We build lines that cut steel blanks from coil by laser.
We need a floor-mounted six-axis arm with a vacuum gripper to lift the blanks off the line and stack them.

1. Volume: 300 a year. A middle-priced product.
2. Payload 205 kg at the tool flange, gripper included. Reach 2.80 m from the swing axis to the wrist centre.
3. Blanks weigh up to 100 kg, are oiled, and measure from 1.0 × 2.1 m to 1.5 × 3.0 m. They are carried flat below the flange.
4. Swing at least 300° in all. With full load, the three main axes reach 80°/s and the three wrist axes 100°/s.
5. Blanks land on the stack within ±2 mm of each other.
6. Our floor plates take eight M24 bolts on an 800 mm circle, 7.5° to each side of the diagonals. The fixed foot, with its connections but without their leads, fits a plinth of 1.1 × 0.8 m.
7. Arm and gripper together weigh no more than 1,700 kg, for the hall crane.
8. The tool flange is ISO 9409-1-160-11-M12, so that our other grippers fit.
9. Our control cabinet gives 400 V to the drives, one 24 V rail that the stop circuit cuts and one that stays live. Air comes at 6 bar.
10. If power fails, every axis holds. One person can then free any single axis from one place at the foot.
11. The arm knows its position after four weeks without power.
12. Sheet edges must not catch leads or hoses.
13. Three-shift duty at 5 to 40 °C, in oil mist and steel dust.

The maker should have a general machine shop with gear cutting, grinding, sheet metal work, welding and coating, and suppliers for castings, forgings, mouldings, extrusions, heat treatment, electronics and standard drives.

The designer's answer:

**What 205 kg at 2.80 m asks**

1. **Loads.** I allow 85 kg for the gripper, which leaves 120 kg for a 100 kg blank. At full reach the load hangs 2.48 m ahead of the shoulder: 205 × 9.81 × 2.48 = 4,990 N m. The links beyond it, about 550 kg at a mean 1.3 m, add 7,000. The shoulder therefore sees about 12,000 N m.

2. **Link lengths.** The shoulder axis stands 320 mm ahead of the swing axis and 780 mm up. The lower arm is 1,290 mm long; with 1,280 mm the reach would fall 6 mm short. The wrist centre lies 1,182.5 mm along the forearm, whose axis runs 200 mm above the elbow. With the shoulder on the swing axis, the same reach would raise the payload's moment to 205 × 9.81 × 2.80 = 5,630 N m.

**Holding the arm up**

3. **A spring balancer.** A reducer for 12,000 N m would be far larger than the 7,000 N m one I want. A counterweight 0.7 m behind the shoulder would need about 1,200 kg and break the mass limit. Instead, a cylinder behind the shoulder pulls on a crank pin of the lower arm. With the arm at 85° it gives 36 kN × 0.229 m = 8,240 N m. Four nested springs share the force. They are wound right and left by turns, so neighbouring coils can't interlock, and each stands on its own pilot.

**Moving it**

4. **Main axes.** One 7.5 kW servo type serves all three, each with a cycloidal reducer that brings its own main bearings and seal. At 85% efficiency:
   - Swing, 185:1. Gravity puts no torque on it, only inertia does, about 3,700 kg m² with the motor's rotor. The peak of 7,800 N m gives 2.1 rad/s², so 100°/s takes about 0.8 s.
   - Shoulder, 235:1. After the balancer it holds an estimated 6,675 N m at worst, in mid-range, to be checked once the links are weighed. The motor holds 42 × 235 × 0.85 = 8,390 and the reducer is rated at 7,000.
   - Elbow, 217:1. It holds an estimated 4,050 N m. The motor gives 7,750 and the reducer 4,900.

5. **Wrist motors at the wrist.** Motors behind the elbow would need nested shafts through the forearm, just where the leads must run. I put the bend motor in the wrist housing and the turn motor in the tilt housing. Their 20 kg cost the shoulder at most 20 × 9.81 × 2.5 = 490 N m.
   - Roll, 91:1, and bend, 132:1. With the gripper held out level, 120 kg at 0.70 m and 85 kg at about 0.48 m ask 1,220 N m, and the tilt housing with its disc adds about 30. The ratings are 1,280 and 1,300, just 2 and 4% more, so the gripper's mass and centre must be measured before release.
   - Turn, 121:1. With this axis level, a 120 kg blank gripped 0.5 m off centre asks 590 N m against 630.

6. **Spur gears with adjustable backlash for roll and bend.** They leave a 60 mm bore through the roll shaft. Each pinion shaft runs in eccentric sleeves with 0.1 mm of throw. Their stems reach outside, so a mesh is set with the cover on, to 0.03 mm of backlash at its tightest place. Over a turn it grows to 0.045 mm, which at the bend wheel's 121.5 mm radius moves a blank 0.70 m away by 0.26 mm; the meshes before it add to this.

**Carrying the forces**

7. **Ductile iron castings for the links.** Welded frames would need many fitted plates around the reducer seats. At 300 a year, sand patterns pay and cores make the links hollow. The frame's two balancer posts stay solid, with a cast box tying them together. Gear covers, connector box, gripper spacer and round plate are aluminium, to save weight.

8. **Stops.** A 36 mm pin under the frame meets a block on the base at about 171°. Rubber dampers end shoulder, elbow and bend travel.

**Holding an oiled blank**

9. **Eight 245 mm cups.** At 100°/s and 2.80 m a 100 kg blank pulls sideways with 100 × 1.745² × 2.80 = 850 N. Eight cups at 1,900 N, less the blank's weight, hold 1,420 N at a friction of 0.1. Four would hold 660 N and slip. On oil the usual margin is 2, so with a blank on, the controller keeps the swing to 80°/s and 1.5 rad/s²: √(546² + 420²) = 690 N. When other axes move too, it holds the blank's sideways acceleration to 7 m/s², half of what the cups can take. Emergency stops are to be tested. The cups cover 895 × 1,905 mm, inside the smallest blank. They hang on a welded beam of 150 × 50 mm with five channel bars. Each hose fitting has a flow check, so one open cup doesn't empty the rest.

**Leads, brakes and memory**

10. **Harness.** Leads loop under the swing reducer and rise through an 80 mm bore. The trunk climbs inside the lower arm, and the wrist lead runs through roll shaft and forearm. Open loops remain at shoulder and elbow, leads cross the frame and the elbow housing in the open, and a spiral hose crosses the wrist.

11. **Brakes and position.** Every motor has a spring brake. Six buttons on the connector panel release them singly from the live rail, or from a 24 V battery on the same pins if that rail is dead. A board reads the six resolvers and counts turns on two lithium cells when power is off.

**Making**

- Castings: sand-cast with 3 mm of stock on machined faces and mostly 1.1° of draft, then milled or turned.
- Roll shaft, balancer rod, pins and piston: turned from 42CrMo4; running surfaces are ground.
- Gears: 16MnCr5, hobbed, case-hardened, flanks ground true to their seats.
- Lids and covers of sheet: laser-cut, powder-coated.
- Gripper frame: sawn sections, drilled, welded, then coated.
- Bought: motors, reducers, bearings, seals, cups, ejector, connectors, dampers, the 24 V battery for the brakes.

**Assembly and service**

1. Join base, swing reducer and frame on the bench, since the M16 table screws enter from below.
2. Add the swing motor, shoulder reducer, lower arm and shoulder motor.
3. Build elbow housing with forearm, and the wrist, as separate units. Set backlash from outside, then join them to the arm.
4. Close the balancer in a press and hang it in its brackets. A jack through its rear hole pushes the eye out to the crank pin.
5. Fit connector box, harness and covers; fill with oil; calibrate.
6. Screw on spacer, round plate and cup frame.

The shoulder and elbow brakes sit in their motors, so block the arm both ways before removing either motor: it can fall, or the balancer can throw it up. A lock screw through the lower arm would point at the shoulder reducer's rim, where the frame has no metal for a thread. Both joints still lack a lock, and must get one before release: its place, and its size for load and balancer, are to be worked out. The model has no lock at either joint yet.

**Check against the brief**

- Volume: met, as sand patterns, machining and bought drives suit 300 a year. Price: not costed; it must be before release.
- Payload: not shown yet. With blanks carried flat, the shoulder's estimated 6,675 N m is within 5% of its reducer's 7,000; if the weighed links ask more, they must be lightened or the balancer strengthened. With the gripper held out level, the shoulder in mid-range and the elbow exceed their reducers' life rating by an estimated 13 and 8%. Until the buyer says whether steady work is needed there, which would take larger reducers, that pose is only for passing through or holding on the brakes.
- Reach: met. With the shoulder at its 85° limit it is 320 + 1,285 + 1,199 = 2,804 mm, against 2,800.
- Blanks: the smallest size is met. The cups hold 100 kg by the sum above; their grip on oil at full speed is to be tested. The largest overhangs the outer cup centres by 670 mm lengthwise; its sag is to be tested.
- Swing: met, 340° against 300°.
- Speeds: met, against 80 and 100°/s. The slowest main axis reaches 90°/s, or 80°/s with a blank on, though at full reach not all at once, and the slowest wrist axis 120°/s. Lifting the load at 90°/s asks 33 N m of the shoulder motor, which gives 55.
- Stacking within ±2 mm: to be tested.
- Floor bolts: met, eight 25 mm holes on the 800 mm circle, 7.5° off the diagonals. Plinth: met, 984 × 720 mm on 1,100 × 800.
- Mass: met on the budget of 1,385 kg, against 1,700. The pieces as drawn add up to about 100 kg more; to be weighed.
- Flange: met, eleven M12 threads on a 160 mm circle. Supply and air: met; the drives take 400 V, the brakes the cut rail, buttons and memory the live one, the ejector 6 bar.
- Holding without power: the motors' brake torques are still to be specified, then to be tested. Release by hand: met while the live rail feeds the buttons. With that rail dead it stays open: it takes a charged 24 V battery, which is to come with the arm and stay at its foot. The model doesn't show it; its capacity and place are to be worked out.
- Position memory: an estimated eight months; to be tested.
- Leads out of reach of sheet edges: missed at the shoulder and elbow loops, on the frame and the elbow housing, and at the wrist and ejector hoses. Before release, steel covers must go over the fixed leads and smooth guards round the loops and hoses; their room in every pose is to be worked out. The model doesn't have these covers and guards yet.
- Duty and environment: to be tested; the life of reducers and balancer springs over three shifts must first be worked out from the work cycle.

This gripper would meet the wrist at 108° of bend, so its tool data limit that axis to ±100°. Balancer shell, wrist housing and wrist covers may keep small shrinkage voids, so the first castings of each are cut open.

design.py (build123d, millimetres) builds the pieces and their assembly, and ends with product, the parts list, where each made piece names the folder of its shop programs. Its other words: bodies: what moves as one, the first standing still; joins: how the copies of a body hold; joints: a tree, each at 0 in the pose drawn; loops: pins that close a linkage; couples: gears, screws, belts and cables; springs: their two ends; cables: drawn only; order: each copy with the way it comes from, and how far; show: about six seconds of the product at work; stands: false if it is held, hung or bolted down; mounted: what a wall, door or bench holds; yearly: how many are made in a year; spec: the ratings, loads, sizes and flows of such a product; turn: leaves its place by turning; drives: what moves each axis; tools: tool points with their payload; unit: two parts of one bought reducer or screw; tolerances: datums, sizes and fits that matter, by piece. Part 1 of 5:

FILE: design.py
"""Six-axis arm, 205 kg at 2.80 m, with an eight-cup vacuum gripper for sheet blanks."""

import math
from functools import cache
from typing import NamedTuple

from build123d import *


# ---------------------------------------------------------------- axes
SHOULDER_X, SHOULDER_Z = 320, 780
ARM_LENGTH = 1290
ELBOW_RISE = 200
WRIST_X = 1182.5
FLANGE_X = 200
POSE = {"swing": 90, "shoulder": 24, "elbow": 2, "roll": 0, "bend": 64, "turn": 0}
# The ranges of the bare arm
LIMITS = {"swing": (-170, 170), "shoulder": (-65, 85), "elbow": (-180, 70), "roll": (-300, 300), "bend": (-130, 130), "turn": (-360, 360)}
TOOL_LIMITS = {"bend": (-100, 100)}  # the controller loads them with the data of this gripper, which would meet the wrist at 108

# ---------------------------------------------------------------- shop sizes
STOCK = 3  # on every machined face of a casting
DRAFT = math.tan(math.radians(1.1))
SHEET = 3
PLAY = 0.04  # a pilot is this much under its bore
WIDE_PLAY = 0.2  # or this much, in a bore that is over 200 across or only milled
TIGHT, CAP_TIGHT = 0.05, 0.09  # a pressed seat is this much over its bore: ground, or only turned
SLOT_PLAY = 0.5  # a dowel has this much room each way along its slot
EDGE_BREAK = 0.4  # on the cut edges that a hand meets; it is not drawn
POINT = math.tan(math.radians(20))  # drill point of 140 degrees
PITCH = {3: 0.5, 4: 0.7, 5: 0.8, 6: 1, 8: 1.25, 10: 1.5, 12: 1.75, 16: 2, 20: 2.5, 24: 3}
CLEAR = {3: 3.4, 4: 4.5, 5: 5.5, 6: 6.6, 8: 9, 10: 11, 12: 13.5, 16: 17.5}
HEAD = {3: (5.5, 2.5), 4: (7, 3), 5: (8.5, 4), 6: (10, 5), 8: (13, 6), 10: (16, 8), 12: (18, 10), 16: (24, 14)}  # ISO 4762: head, key
G18_D, G18_PITCH, G14_D, G14_PITCH = 9.73, 0.907, 13.16, 1.337  # ISO 228 G1/8 and G1/4
PLUG_D, PLUG_PITCH, PLUG_COLLAR = 20, 1.5, 25  # DIN 908 M20x1.5
PX, NX, PY, NY, PZ, NZ = (1, 0, 0), (-1, 0, 0), (0, 1, 0), (0, -1, 0), (0, 0, 1), (0, 0, -1)


class Motor(NamedTuple):
    """An AC servo: z = 0 is its mounting face, the shaft points to +z."""
    side: float
    corner: float
    flange: float
    pilot: float
    circle: float
    screw: int
    lengths: tuple  # where stator, brake and resolver end
    shaft: float
    nose: float
    sockets: tuple  # threads of the power and of the resolver socket
    leads: tuple  # diameters of their cables


class Reducer(NamedTuple):
    """A two-stage cycloidal reducer: z = 0 is the seat of its case, the output looks to +z."""
    outside: float
    body: float
    flange: float
    back: float
    face: float
    output: float
    case_ring: tuple  # circle, count, screw
    output_ring: tuple
    ratio: int


class Gear(NamedTuple):
    module: float
    teeth: int
    shift: float = 0
    backlash: float = 0.015  # its half of the mesh's

    @property
    def radius(self):
        return self.module * self.teeth / 2

    @property
    def tip(self):
        return self.module * (self.teeth + 2 + 2 * self.shift)


# ---------------------------------------------------------------- drives
MAIN_MOTOR = Motor(180, 26, 18, 114, 200, 12, (205, 250, 295), 35, 45, (40, 23), (14, 6))
WRIST_MOTOR = Motor(130, 26, 12, 95, 145, 8, (140, 185, 215), 28, 22, (23, 17), (10, 6))
SHORT_MOTOR = Motor(110, 21, 10, 80, 120, 8, (105, 135, 155), 19, 28, (17, 12), (9, 6))
PLUG_LENGTHS, PLUG_GRIP = {40: 90, 23: 60, 17: 42, 12: 38}, 10  # from a socket's mouth to the plug's tail, by thread; how far its nut screws on
PLUG_PITCHES, PLUG_AMPS = {40: 1.5, 23: 1, 17: 1, 12: 1}, {40: 75, 23: 28, 17: 14}
SWING_REDUCER = Reducer(440, 380, 30, 40, 90, 340, (412, 16, 12), (270, 12, 16), 185)
SHOULDER_REDUCER = Reducer(395, 340, 30, 70, 70, 300, (368, 24, 12), (250, 16, 16), 235)
ELBOW_REDUCER = Reducer(325, 284, 25, 62, 57, 226, (305, 16, 10), (200, 16, 12), 217)
TURN_REDUCER = Reducer(190, 150, 15, 45, 30, 124, (172, 12, 8), (66, 8, 10), 121)
TUBE_D, TUBE_BORE, TUBE_COLLAR, TUBE_COLLAR_H = 90, 80, 104, 5
TUBE_CABLES = [(-14, -22, 14), (-14, 22, 14), (14, 0, 32), (2, -31, 6), (-28, 6, 6)]  # x, y, diameter: power to motors 1 and 2, the trunk, their resolvers
ROLL_BORE, WRIST_LEAD_D, GROMMET_H, SQUEEZE = 60, 24, 25, 0.6
CLAMP_L, CLAMP_W, CLAMP_H, CLAMP_PITCH = 71, 30, 58, 52  # DIN 3015-1, group 5
MOTOR_PINION = Gear(1.25, 14, 0.3, 0.05)
ROLL_FIRST_WHEEL, ROLL_PINION, ROLL_WHEEL = Gear(1.25, 154, -0.3, 0.05), Gear(2.5, 14, 0.5), Gear(2.5, 116, -0.5)
BEND_FIRST_WHEEL, BEND_FIRST_PINION = Gear(1.25, 136, -0.3, 0.05), Gear(2.5, 26)
BEND_SECOND_WHEEL, BEND_SECOND_PINION, BEND_WHEEL = Gear(2.5, 74), Gear(3, 17, 0.3), Gear(3, 81, -0.3)
TIPS = [g.tip for g in (MOTOR_PINION, ROLL_FIRST_WHEEL, ROLL_PINION, ROLL_WHEEL, BEND_FIRST_WHEEL, BEND_FIRST_PINION, BEND_SECOND_WHEEL, BEND_SECOND_PINION, BEND_WHEEL)]
GEAR_BEARING, END_FLOAT = (25, 52, 15), 0.2  # NJ205 E: 27 kN static, against 17 kN at peak torque
# Each pinion shaft runs in two eccentric sleeves, whose stems reach through the walls. With the cover on, a key turns both alike until the tightest place of a turn has 0.03 of backlash, and a nut locks each
SLEEVE_D, SLEEVE_PLAY, SLEEVE_THROW, SLEEVE_LIP, SLEEVE_BACK, SLEEVE_WALL, SLEEVE_WELL = 68, 0.02, 0.1, 0.5, 3, 3, 32
SLEEVE_NUT, SLEEVE_PITCH, SLEEVE_KEY, SLEEVE_RING = (12, 22, 4), 1, 6, (64, 2)  # DIN 981 KM1; the O-ring is squeezed by a fifth
SMALL_CAP, LARGE_CAP, CAP_H = 47, 72, 5
TILT_BEARING, TILT_SHIM = (110, 150, 20), (110, 120, 0.5)  # 71922 AC, back to back: 68 kN static, against 35 kN at peak torque
ROLL_BEARING, ROLL_SHIM = (120, 180, 38), (120, 150, 2)  # 32024; the shims are chosen for the preload
EYE_BEARING = (40, 80, 23)  # 22208
TRUNNION_BEARING, THRUST_WASHER, CIRCLIP = (40, 62, 22), (48, 74, 2), (37.5, 1.75)  # NA4908; DIN 471: groove, thickness
ROLL_FRONT_SEAL, ROLL_REAR_SEAL, TILT_SEAL, EYE_SEAL = (190, 220, 15), (80, 100, 10), (110, 130, 8), (50, 68, 8)
GEAR_WALL, TURN_WALL = 21, 19  # from the seat of a wrist motor, and of the short one, to the floor of its gear room
WASHERS = {10: (10.5, 20, 2), 12: (13, 24, 2.5)}  # ISO 7089, 300 HV

# ---------------------------------------------------------------- base: x to its front, z = 0 on the floor
BASE_HALF, FOOT_H, DRUM_R, DRUM_H = 360, 38, 338, 126
COLLAR_R, COLLAR_STEP, COLLAR_TOP, RIB_R, RIB_TOP, NOTCH_HALF = 250, 204, 281, 304, 186, 70
FLOOR_CIRCLE = 800  # eight M24 floor bolts
SWING_SEAT_Z = 200
NECK_X, NECK_HALF, NECK_H = -440, 215, 190
BOX_DEPTH, BOX_HALF, BOX_H, BOX_WALL = 146, 275, 197, 9
BOX_REAR = NECK_X - BOX_DEPTH
DUCT_Z, DUCT_W, DUCT_H, DUCT_RECESS = 70, 140, 80, 5
DUCT_CABLES = [(10, 50), (-6, 50), (35, 50), (10, 68), (-6, 68), (-52, 52)]  # y, z: the five of the cable tube and the base's earth wire
EARTH_D = 4
PANEL_W, PANEL_H, PANEL_Z = 500, 170, 100
STOP_R, STOP_D, STOP_L, STOP_BOSS = 278, 36, 93, 30

# ---------------------------------------------------------------- frame: x forward, z = 0 on the floor
TABLE_Z = SWING_SEAT_Z + SWING_REDUCER.face
DISH_Z, RIM_Z, RIM_R = 330, 352, 286
SWING_MOTOR_R, SWING_MOTOR_ANGLE, SWING_MOTOR_Z = 148, 120, 352
BARREL_R, BARREL_FRONT = 214, -82
SHOULDER_SEAT_Y, SHOULDER_BACK, SHOULDER_MOTOR_Y = -22, 72, 83
LEG_FRONT = -126
DAMPER_D, DAMPER_H = 40, 30
SHOULDER_DAMPER_R, SHOULDER_DAMPER_Y, DAMPER_LEAD = 218, -108, 16  # degrees past the range

# ---------------------------------------------------------------- balancer: x from the trunnions to the eye
TRUNNION = (-349, -194, 638)
CRANK_X, CRANK_Z = -214, -84  # on the lower arm
SHELL_R, SHELL_WALL, SHELL_REAR, SHELL_FRONT, SHELL_RIM = 180, 7, -172, 330, 198
SHELL_BOSS = 186
TRUNNION_D, TRUNNION_GAP = THRUST_WASHER[0], THRUST_WASHER[2] + 0.1
BRACKET_IN = SHELL_BOSS + TRUNNION_GAP
BRACKET_FOOT, BRACKET_OUT, BRACKET_R, BRACKET_DROP, GREASE_ROOM = 209, 231, 56, 166, 56
BRACKET_SCREWS = [(22, -85), (74, -85), (48, -145), (100, -145)]
BRACKET_DOWELS = [(18, -120), (96, -114)]
ROD_D, EYE_R, EYE_W, EYE_SHANK, PISTON_BACK = 50, 58, 60, 96, 592
# wire, outside, coils, free length, hand: together they pull with 16 to 36 kN at 750 MPa at most, and take up to 8200 N m off the shoulder
SPRINGS = {"Outer spring": (25, 298, 5.75, 650, "right"), "Middle spring": (21, 234, 7.5, 650, "left"), "Inner spring": (17, 178, 10, 645, "right"), "Core spring": (13, 130, 14, 605, "left")}
SPRING_GUIDE = 14  # at both ends each spring stands so deep on a pilot of its own, with 0.5 of play a side and 7 to the next
PISTON_D, SHELL_MOUTH, HEAD_PILOT = SPRINGS["Outer spring"][1], 308, 314
SPRING_PILOTS = [outside - 2 * wire - 1 for wire, outside, *_ in SPRINGS.values()]

# ---------------------------------------------------------------- lower arm: z up the arm from axis 2
HUB_R, POCKET_R, HUB_FLOOR = 188, 166, -121
TOP_R, TOP_POCKET_R, TOP_FLOOR = 150, 128, -264
HUB_Y = SHOULDER_SEAT_Y - SHOULDER_REDUCER.face
ARM_PARTING, ARM_WALL = -240, 10
ARM_OUTLINE = [(0, 0, HUB_R), (-184, 280, 402), (0, ARM_LENGTH, TOP_R), (-496, 355, -400)]  # x, z, radius
# z, inner face, outer face, where the outer flat starts and ends
ARM_ROWS = [(-220, -180, -262, -130, 150), (0, -180, -308, -100, 150), (150, -180, -354, -45, 160), (300, -180, -378, 5, 168), (600, -181, -380, 5, 150),
            (900, -198, -380, -5, 128), (1090, -228, -378, -45, 122), (1280, -229, -338, -120, 135), (1460, -229, -284, -150, 150)]
EAR_R, EAR_GAP, EAR_T, EAR_RIM, EAR_POCKET = 56, 70, 26, 9, 4
EAR_RELIEF, PIN_STEP, PIN_HEAD = 2, 54, 84  # the eye lies between the pin's step and a milled boss, clear of the cast ears
EYE_ROOM, EYE_ROOM_END, EYE_SWING = 5, 25, (-57, 101)  # the hub's relief clears the eye's head and taper, up to these angles of the rod, where the shoulder dampers are squeezed by half
ARM_LUGS = [(36, 553, 2), (105, 758, 1), (62, 1024, 2)]  # x, z, holes
LUG_Y = -396
ARM_SLOTS = [(30, 262), (114, 236), (14, 1036), (108, 1052)]

# ---------------------------------------------------------------- elbow housing: x along axis 4, from above axis 3
ELBOW_R, ELBOW_FRONT = 173, -223
ELBOW_SEAT_Y, ELBOW_BACK, ELBOW_MOTOR_Y = -175, -92, -78
TOP_HUB_Y = ELBOW_SEAT_Y - ELBOW_REDUCER.face
TUBE_R, NOSE_R, NOSE_X, RAIL_TOP = 116, 132, 252, 146
CASE_FRONT, ROLL_MOTOR_X, CASE_JOINT, COVER_BACK = -122, -125, -203, -290
CASE_OUTLINE = [(0, 0, 174), (245, -72, 75), (275, 30, 45)]  # y, z, radius
CASE_WALL = 16
CASE_LUGS = [(210, 168, 15, 170), (244, 157, 30, 170), (-11, 318, 14, 322)]  # angle, distance, radius, distance of the screw
CAP_D, CAP_X = 184, -281
ROLL_CUPS = (-105, 182)  # the backs of the two bearings
ROLL_SHAFT_ANGLE, ROLL_MOTOR_ANGLE = 4, 28
ELBOW_DAMPER_R, ELBOW_DAMPER_Y = 201, -202

# ---------------------------------------------------------------- forearm and wrist, on the same x
FOREARM_R, FOREARM_START, FOREARM_END, WRIST_R, WRIST_FLANGE = 96, 255, 645, 121, 24
HATCH_X, HATCH_L, HATCH_H, HATCH_Y = 398, 186, 104, -74
WRIST_HALF, FORK_HALF, THROAT_X, COVER_TOP = 135, 102, 960, 199
WRIST_OUTLINE = [(830, 0, 110), (935, -612, -500), (WRIST_X, 0, 144), (935, 612, -500)]  # x, z, radius
COVER_FLAT = [(828, 0, 54), (935, -555, -500), (WRIST_X, 0, 76), (935, 555, -500)]
WRIST_WALL, WHEEL_FLOOR, PINION_PAD, TILT_BOSS_R = 15, 113, 88, 88
TILT_R, TILT_HALF, TILT_BACK, TURN_SEAT_X, TURN_MOTOR_X = 94, 98, -85, 143, 74
TILT_PORT_X, DRAIN_BOSS = 105, 132
DISC_D, DISC_T, DISC_CIRCLE, DISC_RECESS, RECESS_DEPTH = 200, 30, 160, 100, 8  # ISO 9409-1-160-11-M12
DISC_ANGLES = range(30, 360, 30)

# ---------------------------------------------------------------- gripper: z = 0 on the tool disc
SPACER_R, SPACER_TOP, SPACER_STEP, SPACER_FOOT, SPACER_DECK = 145, 42, -112, -232, 20
PLATE_D, BEAM_TOP = 304, -292
BEAM_L, BEAM_W, BEAM_H, BEAM_WALL = 1740, 150, 50, 4
BAR_L, BAR_W, BAR_H, BAR_WALL = 900, 80, 40, 4
SHORT_BAR_L, SHORT_BAR_Y, SHORT_BAR_END = 330, 475, 255
BAR_Y, CUP_INSET = 830, 125
CUP_D, CUP_H, STEM_D, STEM_L = 245, 45, 13.5, 76


# ================================================================ shapes
def plane(at, out):
    """The face through at that looks toward out; its x is the product's x, or y if it looks along x."""
    out = Vector(out).normalized()
    along = Vector(PY) if abs(out.X) > 0.7 else Vector(PX)
    return Plane(at, x_dir=along - out * along.dot(out), z_dir=out)


def level(axis, height):
    return {"X": Plane.YZ.offset(height), "Y": Plane.XZ.offset(-height), "Z": Plane.XY.offset(height)}[axis]


def polar(radius, angle):
    return radius * math.cos(math.radians(angle)), radius * math.sin(math.radians(angle))


def ring(at, out, circle, angles):
    """Points on a bolt circle: at these angles, or so many evenly, straddling the centre lines."""
    angles = [(k + 0.5) * 360 / angles for k in range(angles)] if isinstance(angles, int) else angles
    return [plane(at, out).from_local_coords(polar(circle / 2, a)) for a in angles]


def shifted(points, way, by):
    return [Vector(p) + Vector(way) * by for p in points]


def oblong(u0, u1, v0, v1, r):
    """The corner circles of a rounded rectangle or a slot."""
    return list(dict.fromkeys([(u0 + r, v0 + r, r), (u1 - r, v0 + r, r), (u1 - r, v1 - r, r), (u0 + r, v1 - r, r)]))


def outline(circles, grow=0.0):
    """The face inside a band that runs anticlockwise round circles (u, v, r); a negative radius is a hollow bend."""
    circles = [(Vector(u, v), r + grow) for u, v, r in circles]
    if len(circles) == 1:
        return Face(Wire.make_circle(circles[0][1], Plane(circles[0][0])))
    pairs = list(zip(circles, circles[1:] + circles[:1]))
    normals = [math.degrees(math.atan2((b - a).Y, (b - a).X) - math.acos((r - s) / (b - a).length)) for (a, r), (b, s) in pairs]
    edges = []
    for k, ((a, r), (b, s)) in enumerate(pairs):
        start, end = normals[k - 1], normals[k]
        sweep = (end - start) % 360 if r > 0 else -((start - end) % 360)
        edges.append(Edge.make_three_point_arc(*(a + polar(r, start + sweep * t) for t in (0, 0.5, 1))))
        edges.append(Edge.make_line(a + polar(r, end), b + polar(s, end)))
    return Face(Wire(edges))


def lofted(axis, sections, ruled=True):
    """A solid through sections (height, circles, grow)."""
    with BuildPart() as body:
        loft([level(axis, height) * outline(circles, grow) for height, circles, grow in sections], ruled=ruled)
    return body.part


def boss(axis, circles, *heights, edge=0, draft=DRAFT, grow=0.0):
    """A drafted body from its root to its top, or from end through parting to end, with its free edges rounded."""
    root = heights[len(heights) - 2]
    with BuildPart() as body:
        add(lofted(axis, [(h, circles, grow - draft * abs(h - root)) for h in heights]))
        if edge:
            ends = [f for f in body.faces().filter_by(level(axis, 0)) if abs(getattr(f.center(), axis) - root) > 0.01]
            fillet([e for f in ends for e in f.edges()], edge)
    return body.part


def spun(profile, at=(0, 0, 0), out=PZ):
    """A body of revolution from corners (r, z), or (r, z, radius) where one is rounded."""
    face = plane(at, out)
    with BuildPart() as body:
        with BuildSketch(Plane(at, x_dir=face.x_dir, z_dir=-face.y_dir)) as half:
            add(Face(Wire.make_polygon([p[:2] for p in profile])))
            for r, z, radius in (p for p in profile if len(p) == 3):
                fillet(half.vertices().sort_by_distance((r, z))[0], radius)
        revolve(axis=Axis(at, out))
    return body.part


def stepped(outside, inside=None, lead=0.5):
    """The half section of a turned piece from steps (diameter, from, to), with a lead-in on every outside corner but the tips of teeth."""
    corners = [(d / 2, z) for d, a, b in outside for z in (a, b)]
    corners += [(d / 2, z) for d, a, b in reversed(inside or [(0, outside[0][1], outside[-1][2])]) for z in (b, a)]
    profile = []
    for before, here, after in zip(corners[-1:] + corners, corners, corners[1:] + corners[:1]):
        back, on = Vector(before) - Vector(here), Vector(after) - Vector(here)
        if 2 * here[0] not in (0, *TIPS) and on.cross(back).Z > 0 and min(back.length, on.length) > 1.5 * lead:
            profile += [tuple(Vector(here) + way.normalized() * lead)[:2] for way in (back, on)]
        else:
            profile.append(here)
    return profile


def faired(rows, count):
    """Rows at even steps, on curves through the given ones that never overshoot."""
    rates = [[(v - u) / (b[0] - a[0]) for u, v in zip(a, b)] for a, b in zip(rows, rows[1:])]
    slopes = [rates[0], *([2 * p * q / (p + q) if p * q > 0 else 0 for p, q in zip(a, b)] for a, b in zip(rates, rates[1:])), rates[-1]]
    even = []
    for i in range(count):
        s = rows[0][0] + (rows[-1][0] - rows[0][0]) * i / (count - 1)
        k = max(j for j in range(len(rows) - 1) if rows[j][0] <= s)
        h = rows[k + 1][0] - rows[k][0]
        t = (s - rows[k][0]) / h
        even.append([(1 + 2 * t) * (1 - t) ** 2 * a + t * (1 - t) ** 2 * h * p + t * t * (3 - 2 * t) * b + t * t * (t - 1) * h * q
                     for a, b, p, q in zip(rows[k], rows[k + 1], slopes[k], slopes[k + 1])])
    return even


def toothed(gear):
    """The outline of a hobbed spur gear of 20 degrees, with a gap on +x."""
    m, root, slope = gear.module, gear.tip / 2 - 2.25 * gear.module, math.tan(math.radians(20))
    land = math.pi * m / 4 - 1.25 * m * slope + gear.backlash / 2
    hob = [(land - 0.14 * m + u, root + 0.2 * m + v) for u, v in (polar(0.2 * m, a) for a in range(-90, -20, 10))]
    hob += [(land + slope * m * k / 30, root + m * k / 30) for k in range(4, 76)]

    def gap(r):
        rolled = [(s * math.sqrt(max(r * r - v * v, 0)), u, v) for u, v in hob if v <= r + 1e-9 for s in (1, -1)]
        return math.degrees(max(math.atan2(s, v) - (s - u) / gear.radius for s, u, v in rolled))

    flank = [(r, gap(r)) for r in (root + m * h for h in (0, 0.06, 0.2, 0.45, 0.8, 1.25, 1.75, 2.25))]
    step, edges = 360 / gear.teeth, []
    for k in range(gear.teeth):
        down, up = ([polar(r, k * step + s * a) for r, a in flank] for s in (-1, 1))
        top = [up[-1], polar(gear.tip / 2, (k + 0.5) * step), polar(gear.tip / 2, (k + 1) * step - flank[-1][1])]
        edges += [Edge.make_spline(down[::-1]), Edge.make_line(down[0], up[0]), Edge.make_spline(up), Edge.make_three_point_arc(*top)]
    return Wire(edges)


# ================================================================ machined features
class Holes(NamedTuple):
    """Holes whose mouths, or screw seats, lie at these points of a face that looks toward out."""
    name: str
    at: list
    out: tuple
    d: float
    depth: float
    pitch: float = 0  # tapped
    reamed: bool = False
    sink: tuple = (0, 0)  # counterbore or spot face: diameter, height above the mouth

    @property
    def drill(self):
        """Diameter and full depth of the drilled hole."""
        if self.pitch:
            return round((self.d - self.pitch) * 10 + 0.01) / 10, self.depth + 2.5 * self.pitch
        return (self.d - 0.3, self.depth + 0.5) if self.reamed else (self.d, self.depth)

    def cutter(self):
        (core, deep), (wide, high) = self.drill, self.sink
        profile = [(0, -deep - POINT * core / 2), (core / 2, -deep), (core / 2, -self.depth), (self.d / 2, -self.depth), (self.d / 2, 0)]
        profile += [(wide / 2, 0), (wide / 2, high), (0, high)] if wide else [(0, 0)]
        return spun(list(dict.fromkeys(profile)))


class Seat(NamedTuple):
    """A milled bore, or with no depth a round face; it clears all metal up to above."""
    name: str
    at: list
    out: tuple
    d: float
    depth: float = 0
    lead: float = 0
    above: float = STOCK + 2
    island: float = 0  # a spigot that is left standing
    bored: bool = False  # a fit that lies too deep for a lead-in

    @property
    def fit(self):
        return bool(self.lead or self.bored)

    def cutter(self):
        r, inner = self.d / 2, self.island / 2
        mouth = [(r, -self.lead), (r + self.lead, 0), (r, 0)] if self.lead else []
        return spun([(inner, -self.depth), (r, -self.depth), *mouth, (r, self.above), (inner, self.above)])


class Flat(NamedTuple):
    """A milled face, or the floor of a pocket, with round corners."""
    name: str
    at: list
    out: tuple
    w: float
    h: float
    r: float = 32
    above: float = STOCK + 2

    def cutter(self):
        with BuildPart() as cut:
            extrude(outline(oblong(-self.w / 2, self.w / 2, -self.h / 2, self.h / 2, self.r)), self.above, dir=PZ)
        return cut.part


class Slot(NamedTuple):
    """A short milled slot that points toward what centres the piece; its flanks hold a dowel against turning."""
    name: str
    at: list
    out: tuple
    d: float
    depth: float
    toward: tuple

    def cutter(self):
        x, y, _ = plane(self.at[0], self.out).to_local_coords(Vector(self.toward))
        with BuildPart() as cut:
            with BuildSketch():
                SlotCenterToCenter(2 * SLOT_PLAY, self.d, rotation=math.degrees(math.atan2(y, x)))
            extrude(amount=-self.depth)
        return cut.part


def tapped(name, at, out, size, depth, **more):
    return Holes(name, at, out, size, depth, PITCH[size], **more)


def cleared(name, at, out, size, wall, sunk=0):
    """Clearance holes through a wall, counterbored or spot-faced by sunk."""
    return Holes(name, at, out, CLEAR[size], wall + 1, sink=(HEAD[size][0] + 2, sunk) if sunk else (0, 0))


def washered(name, at, out, size, wall, sunk):
    """The same, with seats for hardened washers."""
    return cleared(name, at, out, size, wall)._replace(sink=(WASHERS[size][1] + 2, sunk))


def under(holes, wall, size, depth):
    """The tapped holes that lie under clearance holes."""
    return tapped(holes.name, shifted(holes.at, holes.out, -wall), holes.out, size, depth)


def dowelled(at, out, d=10):
    """The two reamed holes of dowels that stand across a joint: in the face that looks toward out, and in its mate."""
    return [Holes("dowel holes", at, way, d, d + 2.5, reamed=True) for way in (out, tuple(-v for v in out))]


def slotted(holes, toward=(0, 0, 0)):
    """Slots in place of these dowel holes, in a piece that something else centres"""
    return [Slot("dowel slot", [at], holes.out, holes.d, holes.depth, toward) for at in holes.at]


def hole_and_slot(holes):
    """A piece sits on its first dowel with a reamed hole and on the second with a slot, so their distance may scatter"""
    return [holes._replace(name="dowel hole", at=holes.at[:1]), slotted(holes, holes.at[0])[1]]


def ports(at, out, depth, sunk):
    return Holes("oil ports", at, out, PLUG_D, depth, PLUG_PITCH, sink=(PLUG_COLLAR + 3, sunk))


def witness(at, out):
    """One of the two marks that stand in line when their axis is at zero"""
    return Holes("witness mark", [at], out, 4, 4)


def machine(features):
    """Cuts the features from the piece that is being built."""
    add([plane(at, feature.out) * cutter for feature in features for cutter in [feature.cutter()] for at in feature.at], mode=Mode.SUBTRACT)


def motor_pad(axis, u, v, root, seat):
    half = MAIN_MOTOR.side / 2
    return boss(axis, oblong(u - half, u + half, v - half, v + half, MAIN_MOTOR.corner + 2), root, seat + STOCK)


def motor_seat(motor, at, out, wall, above=STOCK + 2):
    """Face, pilot bore and tapped holes for a motor; the holes stop short of the oil."""
    return [Flat("motor seat", [at], out, motor.side + 3, motor.side + 3, motor.corner, above),
            Seat("motor pilot", [at], out, motor.pilot, wall + 1, 1, 1),
            tapped("motor screws", ring(at, out, motor.circle, 4), out, motor.screw, 2 * motor.screw - 4)]


def reducer_seat(reducer, at, out, mouth):
    """Shelf, pilot bore and tapped holes for a reducer's case."""
    circle, count, size = reducer.case_ring
    return [Seat("reducer shelf", [at], out, reducer.outside + 3, above=mouth),
            Seat("reducer pilot", [at], out, reducer.body, 22, 1, 1),
            tapped("reducer screws", ring(at, out, circle, count), out, size, max(2 * size, 18))]


def sleeve_seats(shafts, out, well=0, end_float=0.0):
    """Bores for the eccentric sleeves of pinion shafts, and from the other side of the wall the holes for their stems, spot-faced through so much metal."""
    mouths, deep = shifted(shafts, PZ, SLEEVE_THROW), GEAR_BEARING[2] + SLEEVE_BACK + end_float
    return [Seat("sleeve seat", mouths, out, SLEEVE_D, deep, 1, 1),
            Holes("stem hole", shifted(mouths, out, -deep - SLEEVE_WALL), tuple(-v for v in out), SLEEVE_NUT[0] + 0.5, SLEEVE_WALL + 1, sink=(SLEEVE_WELL, well) if well else (0, 0))]


def spring_grooves(at, out):
    """The seats of the springs, each round its pilot."""
    return [Seat("spring groove", [at], out, outside + 2, above=SPRING_GUIDE + STOCK + 1, island=pilot) for (_, outside, *_), pilot in zip(SPRINGS.values(), SPRING_PILOTS)]


# ================================================================ base
DUCT = oblong(-DUCT_W / 2, DUCT_W / 2, DUCT_Z - DUCT_H / 2, DUCT_Z + DUCT_H / 2, DUCT_H / 2)
BASE_EARTH = tapped("earth stud", [(NECK_X + 38, -110, 70)], NZ, 6, 12)
WEEP_HOLES = [Holes("weep hole", [(*polar(COLLAR_R + 1, a), SWING_SEAT_Z + 9)], (*polar(1, a), 0), 10, 26) for a in (150, -150)]  # they empty the trough round the reducer
FLOOR_HOLES = Holes("floor bolts", ring((0, 0, FOOT_H - 1), PZ, FLOOR_CIRCLE, [45 + 90 * k + s for k in range(4) for s in (-7.5, 7.5)]), PZ, 25, FOOT_H + STOCK, sink=(46, 3))
BOX_SCREWS = cleared("box screws", [(NECK_X - 11, y, z) for y in (-170, 170) for z in (55, 145)], NX, 8, 17, sunk=8)
PAD_X = COLLAR_R + 6
CALIBRATION_HOLES = tapped("calibration holes", [(PAD_X, y, 174) for y in (0, 48)], PX, 16, 20)  # each is guarded by a screw
SWING_SEAT = reducer_seat(SWING_REDUCER, (0, 0, SWING_SEAT_Z), PZ, 8)
BASE_CUTS = [
    FLOOR_HOLES,
    Flat("sole", [(-40, 0, 0)], NZ, 900, 820),
    Holes("locating sleeves", ring((0, 0, 0), NZ, FLOOR_CIRCLE, [45, -45]), NZ, 25, FOOT_H + 2, reamed=True),
    *SWING_SEAT,
    Flat("box face", [(NECK_X, 0, NECK_H / 2)], NX, 2 * NECK_HALF + 40, NECK_H + 50, above=9),
    under(BOX_SCREWS, 11, 8, 18), BASE_EARTH, *WEEP_HOLES,
    CALIBRATION_HOLES, witness((PAD_X, 0, 191), PX),
]


@cache
def base_skin():
    corner, top = BASE_HALF - 36, DRUM_H
    with BuildPart() as skin:
        add(spun([(0, -STOCK), (DRUM_R, -STOCK), (DRUM_R - 3, top, 16), (COLLAR_R + 2, top + 2, 6), (COLLAR_R, COLLAR_STEP - 4, 4), (COLLAR_R - 7, COLLAR_STEP, 3),
                  (COLLAR_R - 8.5, COLLAR_TOP, 4), (0, COLLAR_TOP)]))
        foot = boss("Z", [(corner, corner, 36), (215, corner, 36), (170, 250, 40), (250, 170, 40), (corner, 235, 36)], -STOCK, FOOT_H, edge=5)
        with PolarLocations(0, 4):
            add(foot)
        gusset = lofted("Z", [(-STOCK, oblong(300, 408, -13, 13, 12), 0), (86, oblong(300, 402, -11, 11, 10), 0), (top - 6, oblong(300, 338, -10, 10, 9), 0)])
        with Locations(*[Rot(0, 0, a) for a in (30, 60, 120, -120, -60, -30)]):
            add(gusset)
        for half, angles in ((15, [37.5 + 15 * k for k in range(7)]), (36, [18])):  # ribs, with a broad one on each side of the notch
            rib = lofted("Z", [(top - 10, oblong(230, RIB_R + 16, -half - 4, half + 4, 10), 0), (RIB_TOP - 16, oblong(230, RIB_R, -half, half, 8), 0),
                               (RIB_TOP, oblong(230, RIB_R - 30, 2 - half, half - 2, 7), 0)])
            with Locations(*[Rot(0, 0, s * a) for a in angles for s in (1, -1)]):
                add(rib)
        add(boss("Z", oblong(COLLAR_R + 4, 400, -NOTCH_HALF, NOTCH_HALF, 10), RIB_TOP + 4, 62, edge=5), mode=Mode.SUBTRACT)  # calibration notch
        add(boss("Z", oblong(COLLAR_R - 16, PAD_X, -20, 66, 4), 58, 198, edge=2, draft=0))  # calibration pad, under the stop pin at zero
        add(boss("Z", oblong(NECK_X - 2 * STOCK, -150, -NECK_HALF, NECK_HALF, 16), -STOCK, NECK_H, edge=8))
        add(boss("Z", oblong(-STOP_R - 22, -230, -25, 25, 8), NECK_H - 10, 250, edge=4))  # stop block
    return skin.part


@cache
def base_room():
    pilot, wide = SWING_REDUCER.body / 2, SWING_REDUCER.outside / 2 + 8
    with BuildPart() as room:
        add(boss("Z", oblong(NECK_X + 25, -164, 14 - NECK_HALF, NECK_HALF - 14, 16), -30, NECK_H - 13, edge=8))
        add(boss("Z", [(0, 0, COLLAR_R + 2)], NECK_H, 60), mode=Mode.SUBTRACT)
        add(spun([(0, -30), (DRUM_R - 12, -30), (DRUM_R - 15, DRUM_H - 15, 10), (COLLAR_R - 15, DRUM_H - 13, 8), (COLLAR_R - 15, 150, 8), (pilot + 5, 166), (pilot + 5, SWING_SEAT_Z - 20),
                  (pilot - STOCK, SWING_SEAT_Z - 16), (pilot - STOCK, SWING_SEAT_Z + STOCK), (wide + 1, SWING_SEAT_Z + STOCK, 4), (wide + 3, COLLAR_TOP + 30), (0, COLLAR_TOP + 30)]))
        add(boss("Z", oblong(COLLAR_R - 14, 400, -88, 88, 20), DRUM_H, 44, edge=10), mode=Mode.SUBTRACT)
        add(boss("X", DUCT, NECK_X - 40, NECK_X + 40))
        x, y, z = BASE_EARTH.at[0]
        add(boss("Z", oblong(x - 24, x + 10, y - 10, y + 10, 8), z + 26, z), mode=Mode.SUBTRACT)
    return room.part


def make_base():
    with BuildPart() as base:
        add(base_skin())
        add(base_room(), mode=Mode.SUBTRACT)
        machine(BASE_CUTS)
    return base.part


BOX_MID = NECK_X - BOX_DEPTH / 2
LID_SCREWS = cleared("lid screws", [(BOX_MID + x, y, BOX_H + SHEET) for x in (-62, 62) for y in (-255, 0, 255)], PZ, 6, SHEET)
PANEL = plane((BOX_REAR, 0, PANEL_Z), NX)
PANEL_SCREWS = cleared("panel screws", [PANEL.from_local_coords((u, v, SHEET)) for u in (-236, -80, 80, 236) for v in (-76, 76)], NX, 6, SHEET)
JUNCTION_PITCH, TERMINAL_PITCH = 76, 112
TERMINALS = Plane((BOX_MID + 14, 20, 30), x_dir=PY)
BOX_EARTH = tapped("earth stud", [TERMINALS.from_local_coords((-102, -12))], PZ, 6, 12)
BOX_CUTS = [
    BOX_EARTH,
    tapped("terminal screws", [TERMINALS.from_local_coords((s * TERMINAL_PITCH / 2, 0)) for s in (1, -1)], PZ, 5, 11),
    Flat("rim", [(BOX_MID, 0, BOX_H)], PZ, BOX_DEPTH + 50, 2 * BOX_HALF + 40),
    under(LID_SCREWS, SHEET, 6, 12),
    BOX_SCREWS,
    Flat("panel face", [(BOX_REAR, 0, PANEL_Z)], NX, 2 * BOX_HALF + 40, BOX_H + 50, above=9),
    under(PANEL_SCREWS, SHEET, 6, 15),
    Flat("base face", [(NECK_X, 0, PANEL_Z)], PX, 2 * BOX_HALF + 40, BOX_H + 50, above=9),
]


@cache
def box_skin():
    return boss("Z", oblong(BOX_REAR - 2 * STOCK, NECK_X + 2 * STOCK, -BOX_HALF - 2, BOX_HALF + 2, 14), BOX_H + STOCK, 2, edge=5)


@cache
def box_room():
    with BuildPart() as room:
        add(boss("Z", oblong(BOX_REAR + 12, NECK_X - 14, BOX_WALL - BOX_HALF, BOX_HALF - BOX_WALL, 12), 2 + BOX_WALL, 100, BOX_H - 22, edge=6, draft=0.005))
        add(boss("Z", oblong(BOX_REAR + 20, NECK_X - 20, 16 - BOX_HALF, BOX_HALF - 16, 12), BOX_H + 30, BOX_H - 30))
        x, y, z = TERMINALS.origin
        add(boss("Z", oblong(x - 16, x + 16, y - 66, y + 66, 8), 5, z), mode=Mode.SUBTRACT)
        add(boss("Z", [(*tuple(BOX_EARTH.at[0])[:2], 10)], 5, z), mode=Mode.SUBTRACT)
        add(boss("X", oblong(-226, 226, PANEL_Z - 64, PANEL_Z + 64, 12), BOX_REAR - 40, BOX_REAR + 16))
        add(boss("X", DUCT, NECK_X + 40, NECK_X - 20, draft=0))
        add(boss("X", DUCT, NECK_X + 30, NECK_X - DUCT_RECESS, grow=10))
    return room.part


def make_connector_box():
    with BuildPart() as box:
        add(box_skin())
        add(box_room(), mode=Mode.SUBTRACT)
        machine(BOX_CUTS)
    return box.part


# ================================================================ frame
def on_shoulder(y, radius=0, angle=0):
    """A point round axis 2; the angle runs forward from upright."""
    up, forward = polar(radius, angle)
    return SHOULDER_X + forward, y, SHOULDER_Z + up


SWING_MOTOR_AT = (*polar(SWING_MOTOR_R, SWING_MOTOR_ANGLE), SWING_MOTOR_Z)
SWING_ANGLES = [SWING_MOTOR_ANGLE + 120 * k + a for k in range(3) for a in (33, 51, 69, 87)]  # between the reducer's three cranks
SWING_OUTPUT = ring((0, 0, TABLE_Z), PZ, SWING_REDUCER.output_ring[0], SWING_ANGLES)
SWING_DOWEL = dowelled(ring((0, 0, TABLE_Z), PZ, SWING_REDUCER.output_ring[0], [0]), NZ)
SWING_WELL_Z = TABLE_Z + 8
SWING_MOTOR_SEAT = motor_seat(MAIN_MOTOR, SWING_MOTOR_AT, PZ, 21)
SHOULDER_SEAT = reducer_seat(SHOULDER_REDUCER, on_shoulder(SHOULDER_SEAT_Y), NY, SHOULDER_SEAT_Y - BARREL_FRONT + 2)
SHOULDER_MOTOR_SEAT = motor_seat(MAIN_MOTOR, on_shoulder(SHOULDER_MOTOR_Y), PY, 4)
SHOULDER_STOPS = [(LIMITS["shoulder"][0] - DAMPER_LEAD, 1), (LIMITS["shoulder"][1] + DAMPER_LEAD, -1)]
SHOULDER_DAMPERS = [tapped("damper stud", [on_shoulder(SHOULDER_DAMPER_Y, SHOULDER_DAMPER_R, a)], (polar(s, a)[0], 0, -polar(s, a)[1]), 8, 20) for a, s in SHOULDER_STOPS]
SWING_PORTS = [polar(100, a) for a in (270, 215)]  # oil is filled and sucked out through one, while the other vents
FRAME_PORTS = [ports([on_shoulder(SHOULDER_BACK - 2, 135, a) for a in (0, 180)], PY, 22, 8), ports([(x, y, DISH_Z - 3) for x, y in SWING_PORTS], PZ, 42, 6)]
DRAINS = Holes("drains", ring((0, 0, DISH_Z), PZ, 410, [50, 197, 272, 305]), PZ, 20, 50)
SHOULDER_WAY = 94  # for the input gear
STOP_SOCKET = Seat("stop pin socket", [(STOP_R, 0, TABLE_Z + 3)], NZ, STOP_D, 44, above=1)
STOP_SCREW = cleared("stop pin screw", [(STOP_R + STOP_BOSS, 0, TABLE_Z + 17)], PX, 8, STOP_BOSS - STOP_D / 2)
POST_TOP = TRUNNION[2] - 58
POST_DOWELS = {s: dowelled([Vector(TRUNNION) + (x, s * BRACKET_FOOT, z) for x, z in BRACKET_DOWELS], (0, s, 0), 12)[0] for s in (-1, 1)}
FRAME_POCKETS = [[(100, 562, 18), (170, 582, 14), (94, 694, 12)], [(358, 448, 9), (492, 626, 10), (380, 548, 11)]]
CRADLE_TOP, CRADLE_CORNER = 414, 12
# z, then the centres of the corners: x of the two in front, the right and the left one behind
CRADLE = [(304, -96, (-176, -188), (-226, 14)), (345, -122, (-244, -278), (-244, 14)), (CRADLE_TOP, -169, (-306, -370), (-306, 14))]
CRADLE_POCKET = [(DISH_Z - 1, -154, (-202, -128), (-202, -38)), (CRADLE_TOP, -193, (-268, -236), (-268, -38))]
PAD_TOP = SHOULDER_Z + 235
FRAME_CUTS = [
    DRAINS,
    Flat("calibration pad", [(SHOULDER_X, -20, PAD_TOP)], PZ, 110, 130),
    tapped("calibration holes", [(SHOULDER_X + x, -36, PAD_TOP) for x in (-17, 17)], PZ, 8, 14),
    witness((SHOULDER_X, -52, PAD_TOP), PZ), witness((STOP_R + STOP_BOSS, 0, DISH_Z), PX),
    Seat("table pilot", [(0, 0, TABLE_Z - 5)], NZ, SWING_REDUCER.output, 5, 1),
    tapped("table screws", SWING_OUTPUT, NZ, 16, 26), SWING_DOWEL[0],
    STOP_SOCKET, STOP_SCREW,
    Seat("collar seat", [(0, 0, TABLE_Z)], NZ, TUBE_COLLAR + 1, TUBE_COLLAR_H, above=1),
    Seat("tube bore", [(0, 0, TABLE_Z + TUBE_COLLAR_H)], NZ, TUBE_D, DISH_Z - TABLE_Z, 1, 1),
    Seat("input gear way", [(*SWING_MOTOR_AT[:2], TABLE_Z)], NZ, 32, 9, above=1),
    *SWING_MOTOR_SEAT, *SHOULDER_SEAT, *SHOULDER_MOTOR_SEAT, *FRAME_PORTS, *SHOULDER_DAMPERS,
    *[cut for s, out in ((-1, NY), (1, PY)) for y in [TRUNNION[1] + s * BRACKET_FOOT] for cut in (
        Flat("bracket pad", [(TRUNNION[0] + 60, y, TRUNNION[2] - BRACKET_DROP + 72)], out, 260, 150, 20, above=28),
        tapped("bracket screws", [(TRUNNION[0] + x, y, TRUNNION[2] + z) for x, z in BRACKET_SCREWS], out, 16, 38), POST_DOWELS[s])],
]


def cradle():
    """The open box under the balancer that ties the two posts to each other and to the table"""
    with BuildPart() as box:
        for rows, mode in ((CRADLE, Mode.ADD), (CRADLE_POCKET, Mode.SUBTRACT)):
            add(lofted("Z", [(z, [(*at, CRADLE_CORNER) for at in (right, (front, right[1]), (front, left[1]), left)], 0) for z, front, right, left in rows]), mode=mode)
        fillet([e for f in box.faces().filter_by(Plane.XY).sort_by(Axis.Z)[1:] for e in f.edges()], 3)
    return box.part


@cache
def frame_skin():
    back, middle = SHOULDER_BACK + STOCK, TRUNNION[1]
    axis = [(SHOULDER_X, SHOULDER_Z, BARREL_R)]
    with BuildPart() as skin:
        add(spun([(0, TABLE_Z - 5), (COLLAR_R, TABLE_Z - 5, 6), (RIM_R, RIM_Z - 8, 6), (RIM_R, RIM_Z, 4), (RIM_R - 22, RIM_Z, 8), (RIM_R - 48, DISH_Z, 12), (0, DISH_Z)]))
        add(boss("Y", axis, BARREL_FRONT, 0, back, edge=6))
        add(boss("Y", [(86, 330, 24), (250, 330, 28), (330, 404, 24), (492, 630, 30), (320, 800, 170), (138, 850, 20), (80, 730, 20)], -70, 0, back - 9, edge=10))
        add(boss("Y", [(90, 332, 22), (246, 334, 26), (316, 404, 22), (408, 560, 16), (240, 566, 14), (90, 520, 22)], -40, LEG_FRONT, edge=8))
        add(boss("Y", [(116, 868, 8), (16, 748, 8), (70, 560, 8), (116, 760, 8)], -9, 0, 9, edge=3))  # rib behind the barrel
        add(motor_pad("Z", *SWING_MOTOR_AT[:2], DISH_Z - 10, SWING_MOTOR_Z))
        add(motor_pad("Y", SHOULDER_X, SHOULDER_Z, SHOULDER_BACK, SHOULDER_MOTOR_Y))
        add(boss("Z", oblong(STOP_R - STOP_BOSS, STOP_R + STOP_BOSS, -STOP_BOSS, STOP_BOSS, 20), 384, TABLE_Z + 3, draft=0))
        add(boss("Y", oblong(-34, 34, TABLE_Z + 2, RIM_Z - 2, 6), COLLAR_R - 8, RIM_R + 3))  # datum pad for machining
        # the two posts that carry the balancer: z, x from and to, distance from its middle from and to
        post = [(TRUNNION[2] - BRACKET_DROP - 42, -340, -170, 150, BRACKET_OUT), (TRUNNION[2] - BRACKET_DROP - 6, -366, -204, 176, BRACKET_OUT),
                (TRUNNION[2] - BRACKET_DROP + 12, -362, -214, 176, BRACKET_FOOT + 4), (POST_TOP, -372, -262, 180, BRACKET_FOOT + STOCK)]
        for s, foot in ((-1, [(300, -190, -60, -50, 6), (345, -262, -84, 30, 108)]), (1, [(300, -246, -150, 170, 226), (345, -282, -150, 172, 228)])):
            add(lofted("Z", [(z, oblong(a, b, *sorted((middle + s * c, middle + s * d)), 9), 0) for z, a, b, c, d in foot + post]))
        add(cradle())
        for angle, s in SHOULDER_STOPS:
            with Locations(Pos(on_shoulder(0)) * Rot(0, angle, 0)):
                add(boss("Y", oblong(*sorted((0, -s * 40)), 203, 242, 6), -20, SHOULDER_DAMPER_Y - 20, edge=3, draft=0))
        for angle, y0, y1 in ((0, -60, 20), (-58, -10, 66)):  # lifting and calibration pads
            with Locations(Pos(on_shoulder(0)) * Rot(0, angle, 0)):
                add(boss("Y", oblong(-32, 32, 202, PAD_TOP - SHOULDER_Z + STOCK, 7), y0, 0, y1, edge=3))
    return skin.part


def reducer_room(reducer, at, out, mouth):
    """The cored pocket of a reducer, with stock on its shelf and pilot."""
    wide, pilot, back = reducer.outside / 2 - 2, reducer.body / 2, -reducer.back - 5
    return spun([(0, back), (pilot + 2, back, 3), (pilot + 2, -20), (pilot - STOCK, -16), (pilot - STOCK, STOCK), (wide, STOCK), (wide, mouth + 30), (0, mouth + 30)], at, out)


@cache
def frame_room():
    with BuildPart() as room:
        add(spun([(180, TABLE_Z - 20), (232, TABLE_Z - 20), (230, DISH_Z - 20, 10), (182, DISH_Z - 20, 10)]))
        add(boss("Z", [(*SWING_MOTOR_AT[:2], 66)], DISH_Z, TABLE_Z - 30, draft=0), mode=Mode.SUBTRACT)
        add(boss("Z", oblong(-RIM_R, 40, -RIM_R, 80, 20), DISH_Z, TABLE_Z - 30), mode=Mode.SUBTRACT)  # the table is solid under the posts
        add(reducer_room(SHOULDER_REDUCER, on_shoulder(SHOULDER_SEAT_Y), NY, SHOULDER_SEAT_Y - BARREL_FRONT))
        add(boss("Y", [(SHOULDER_X, SHOULDER_Z, MAIN_MOTOR.pilot / 2 - STOCK)], SHOULDER_MOTOR_Y + 30, SHOULDER_MOTOR_Y - 11))
        add(boss("Y", [(SHOULDER_X, SHOULDER_Z, SHOULDER_WAY / 2)], SHOULDER_MOTOR_Y, 0))
        add(boss("Y", [(106, 366, 26), (246, 366, 26), (284, 422, 26), (322, 512, 26), (215, 524, 30), (106, 492, 26)], LEG_FRONT - 20, SHOULDER_BACK - 26, edge=14))  # arch
        add(boss("Y", [(SHOULDER_X, SHOULDER_Z, BARREL_R - 18)], SHOULDER_SEAT_Y + 38, SHOULDER_SEAT_Y + 56, SHOULDER_BACK - 19, edge=8))
        for pocket in FRAME_POCKETS:
            add(boss("Y", pocket, SHOULDER_BACK + 30, -50, edge=6))
        add(boss("Z", [(0, 0, TUBE_D / 2 - STOCK)], TABLE_Z - 30, DISH_Z + 40))
        add(boss("Z", [(*SWING_MOTOR_AT[:2], MAIN_MOTOR.pilot / 2 - STOCK)], DISH_Z + 40, SWING_WELL_Z, edge=8))
    return room.part

def make_frame():
    with BuildPart() as frame:
        add(frame_skin())
        add(frame_room(), mode=Mode.SUBTRACT)
        machine(FRAME_CUTS)
    return frame.part


# ================================================================ balancer
HEAD_SCREWS = cleared("head screws", ring((SHELL_FRONT + 12, 0, 0), PX, 336, 12), PX, 10, 12 + STOCK, sunk=16)
REAR_COVER_T, REAR_HOLE = 12, 140
REAR_SCREWS = cleared("cover screws", ring((SHELL_REAR - 5, 0, 0), NX, 182, 4), NX, 6, 5, sunk=8)
SHELL_CUTS = [
    Seat("front face", [(SHELL_FRONT, 0, 0)], PX, 2 * SHELL_R + 10),
    Seat("head pilot", [(SHELL_FRONT, 0, 0)], PX, HEAD_PILOT, 8, 1, 1),
    under(HEAD_SCREWS, 12, 10, 22),
    Seat("cover seat", [(SHELL_REAR, 0, 0)], NX, 210),
    under(REAR_SCREWS, 5, 6, 10),
    *[cut for s, out in ((-1, NY), (1, PY)) for cut in (Seat("trunnion face", [(0, s * SHELL_BOSS, 0)], out, 130), Seat("trunnion bore", [(0, s * SHELL_BOSS, 0)], out, TRUNNION_D, 29, 1, 1))],
    Holes("lifting eye", [(92, -15, SHELL_R + 12)], NY, 12, 32),
]


@cache
def shell_skin():
    back = SHELL_REAR - STOCK
    with BuildPart() as skin:
        add(spun([(0, back), (100, back), (103, SHELL_REAR + 1), (SHELL_RIM, SHELL_REAR + 1, 6), (SHELL_RIM, back + 44, 5), (SHELL_R, back + 48, 5), (SHELL_R, SHELL_FRONT + STOCK), (0, SHELL_FRONT + STOCK)], out=PX))
        with Locations((back, SHELL_BOSS + 20, 0), (back, -SHELL_BOSS - 20, 0)):
            Box(120, 40, 200, mode=Mode.SUBTRACT)  # flats on the rim
        add(boss("Y", [(0, 0, 54)], -SHELL_BOSS - STOCK, 0, SHELL_BOSS + STOCK))
        for s in (1, -1):
            add(boss("Y", [(0, 0, 19.5)], s * (SHELL_BOSS + 5), s * (SHELL_BOSS - 26), edge=4, draft=0.04), mode=Mode.SUBTRACT)
        add(boss("Y", [(58, SHELL_R - 8, 4), (126, SHELL_R - 8, 4), (108, SHELL_R + 21, 6), (76, SHELL_R + 21, 6)], -15, 0, 15, edge=3))  # lifting eye
    return skin.part


@cache
def shell_room():
    wide, band, floor, thin = SHELL_R - SHELL_WALL, SHELL_MOUTH / 2, SHELL_REAR + 16, SHELL_REAR + 9
    with BuildPart() as room:
        add(spun([(0, floor - 50), (80, floor - 50), (80, SHELL_REAR + 6), (REAR_HOLE / 2, SHELL_REAR + 6), (REAR_HOLE / 2, floor), (102, floor, 6), (114, thin, 6), (wide, thin, 12),
                  (wide, SHELL_FRONT - 56, 10), (band, SHELL_FRONT - 30, 10), (band, SHELL_FRONT + 30), (0, SHELL_FRONT + 30)], out=PX))
        for s in (1, -1):
            add(boss("Y", [(0, 0, 76)], s * SHELL_R, s * band, draft=0.6), mode=Mode.SUBTRACT)  # pads behind the trunnions
    return room.part


def make_balancer_shell():
    with BuildPart() as shell:
        add(shell_skin())
        add(shell_room(), mode=Mode.SUBTRACT)
        machine(SHELL_CUTS)
    return shell.part


HEAD_NOSE, HEAD_NECK = SHELL_FRONT + 24, SHELL_FRONT - 110
ROD_BUSH, BUSH_SEAT, SPRING_SEAT = (ROD_D, 55, 40), 95, SHELL_FRONT + 7
HEAD_CUTS = [
    HEAD_SCREWS,
    Holes("breathers", ring((HEAD_NOSE + STOCK, 0, 0), PX, 92, 4), PX, 6, 46),
    Seat("nose", [(HEAD_NOSE, 0, 0)], PX, 84),
    Seat("bush seat", [(HEAD_NOSE, 0, 0)], PX, ROD_BUSH[1], BUSH_SEAT, 1, 1),
    Seat("inner face", [(SPRING_SEAT - SPRING_GUIDE, 0, 0)], NX, HEAD_PILOT + 2 * STOCK, island=SPRING_PILOTS[-1] + 12), *spring_grooves((SPRING_SEAT, 0, 0), NX),
    Seat("joint face", [(SHELL_FRONT, 0, 0)], NX, 2 * SHELL_R + 24, above=10, island=HEAD_PILOT - 0.1),
    Seat("neck", [(HEAD_NECK, 0, 0)], NX, 100),
    Seat("rod way", [(HEAD_NECK, 0, 0)], NX, ROD_D + 2, HEAD_NOSE - HEAD_NECK - BUSH_SEAT + 1, above=1),
]


@cache
def head_skin():
    joint, face = SHELL_FRONT - STOCK, SPRING_SEAT - SPRING_GUIDE - STOCK
    return spun([(0, HEAD_NECK - STOCK), (34, HEAD_NECK - STOCK), (36, face, 5), (HEAD_PILOT / 2 + 2, face), (HEAD_PILOT / 2 + 4, joint), (SHELL_R, joint),
                 (SHELL_R - 0.6, HEAD_NOSE, 16), (50, HEAD_NOSE + STOCK), (0, HEAD_NOSE + STOCK)], out=PX)


@cache
def head_room():
    return spun([(0, HEAD_NECK - 30), (23, HEAD_NECK - 30), (23, HEAD_NOSE + 30), (0, HEAD_NOSE + 30)], out=PX)


def make_balancer_head():
    with BuildPart() as head:
        add(head_skin())
        add(head_room(), mode=Mode.SUBTRACT)
        machine(HEAD_CUTS)
    return head.part


GREASE_HOLES = tapped("grease inlet and outlet", [(-25, y, 44) for y in (0, 17)], PZ, 6, 20, sink=(12, 14))
EYE_CUTS = [
    GREASE_HOLES,
    Flat("closed side", [(-20, EYE_W / 2, 0)], PY, 200, 140),
    Flat("open side", [(-20, -EYE_W / 2, 0)], NY, 200, 140),
    Seat("cover seat", [(0, -EYE_W / 2, 0)], NY, 90, (EYE_W - EYE_BEARING[2]) / 2, 1, 1),
    Seat("bearing seat", [(0, -EYE_BEARING[2] / 2, 0)], NY, EYE_BEARING[1], EYE_BEARING[2], 0.5, 1),
    Seat("seal bore", [(0, EYE_BEARING[2] / 2, 0)], NY, EYE_SEAL[1], 19, 0.5, 1),
    Flat("shank", [(-EYE_SHANK, 0, 0)], NX, 100, 100, above=6),
    tapped("rod thread", [(-EYE_SHANK, 0, 0)], NX, 24, 35),
]


@cache
def eye_skin():
    end = -EYE_SHANK - STOCK
    return boss("Y", [(0, 0, EYE_R), (-78, 62, -30), (end + 5, 26, 5), (end + 5, -26, 5), (-78, -62, -30)], -EYE_W / 2 - STOCK, 0, EYE_W / 2 + STOCK)


@cache
def eye_room():
    return boss("Y", [(0, 0, 31)], -60, 0, 60)


def make_rod_eye():
    with BuildPart() as eye:
        add(eye_skin())
        add(eye_room(), mode=Mode.SUBTRACT)
        machine(EYE_CUTS)
    return eye.part


def bracket_screws(s):
    return cleared("bracket screws", [(x, s * (BRACKET_FOOT + 20), z) for x, z in BRACKET_SCREWS], (0, s, 0), 16, 20 + STOCK, sunk=4)


def nipple_hole(s):
    return tapped("grease hole", [(0, s * (BRACKET_IN + TRUNNION_BEARING[2] / 2), BRACKET_R - 2)], PZ, 6, BRACKET_R - TRUNNION_BEARING[1] / 2, sink=(12, 3))
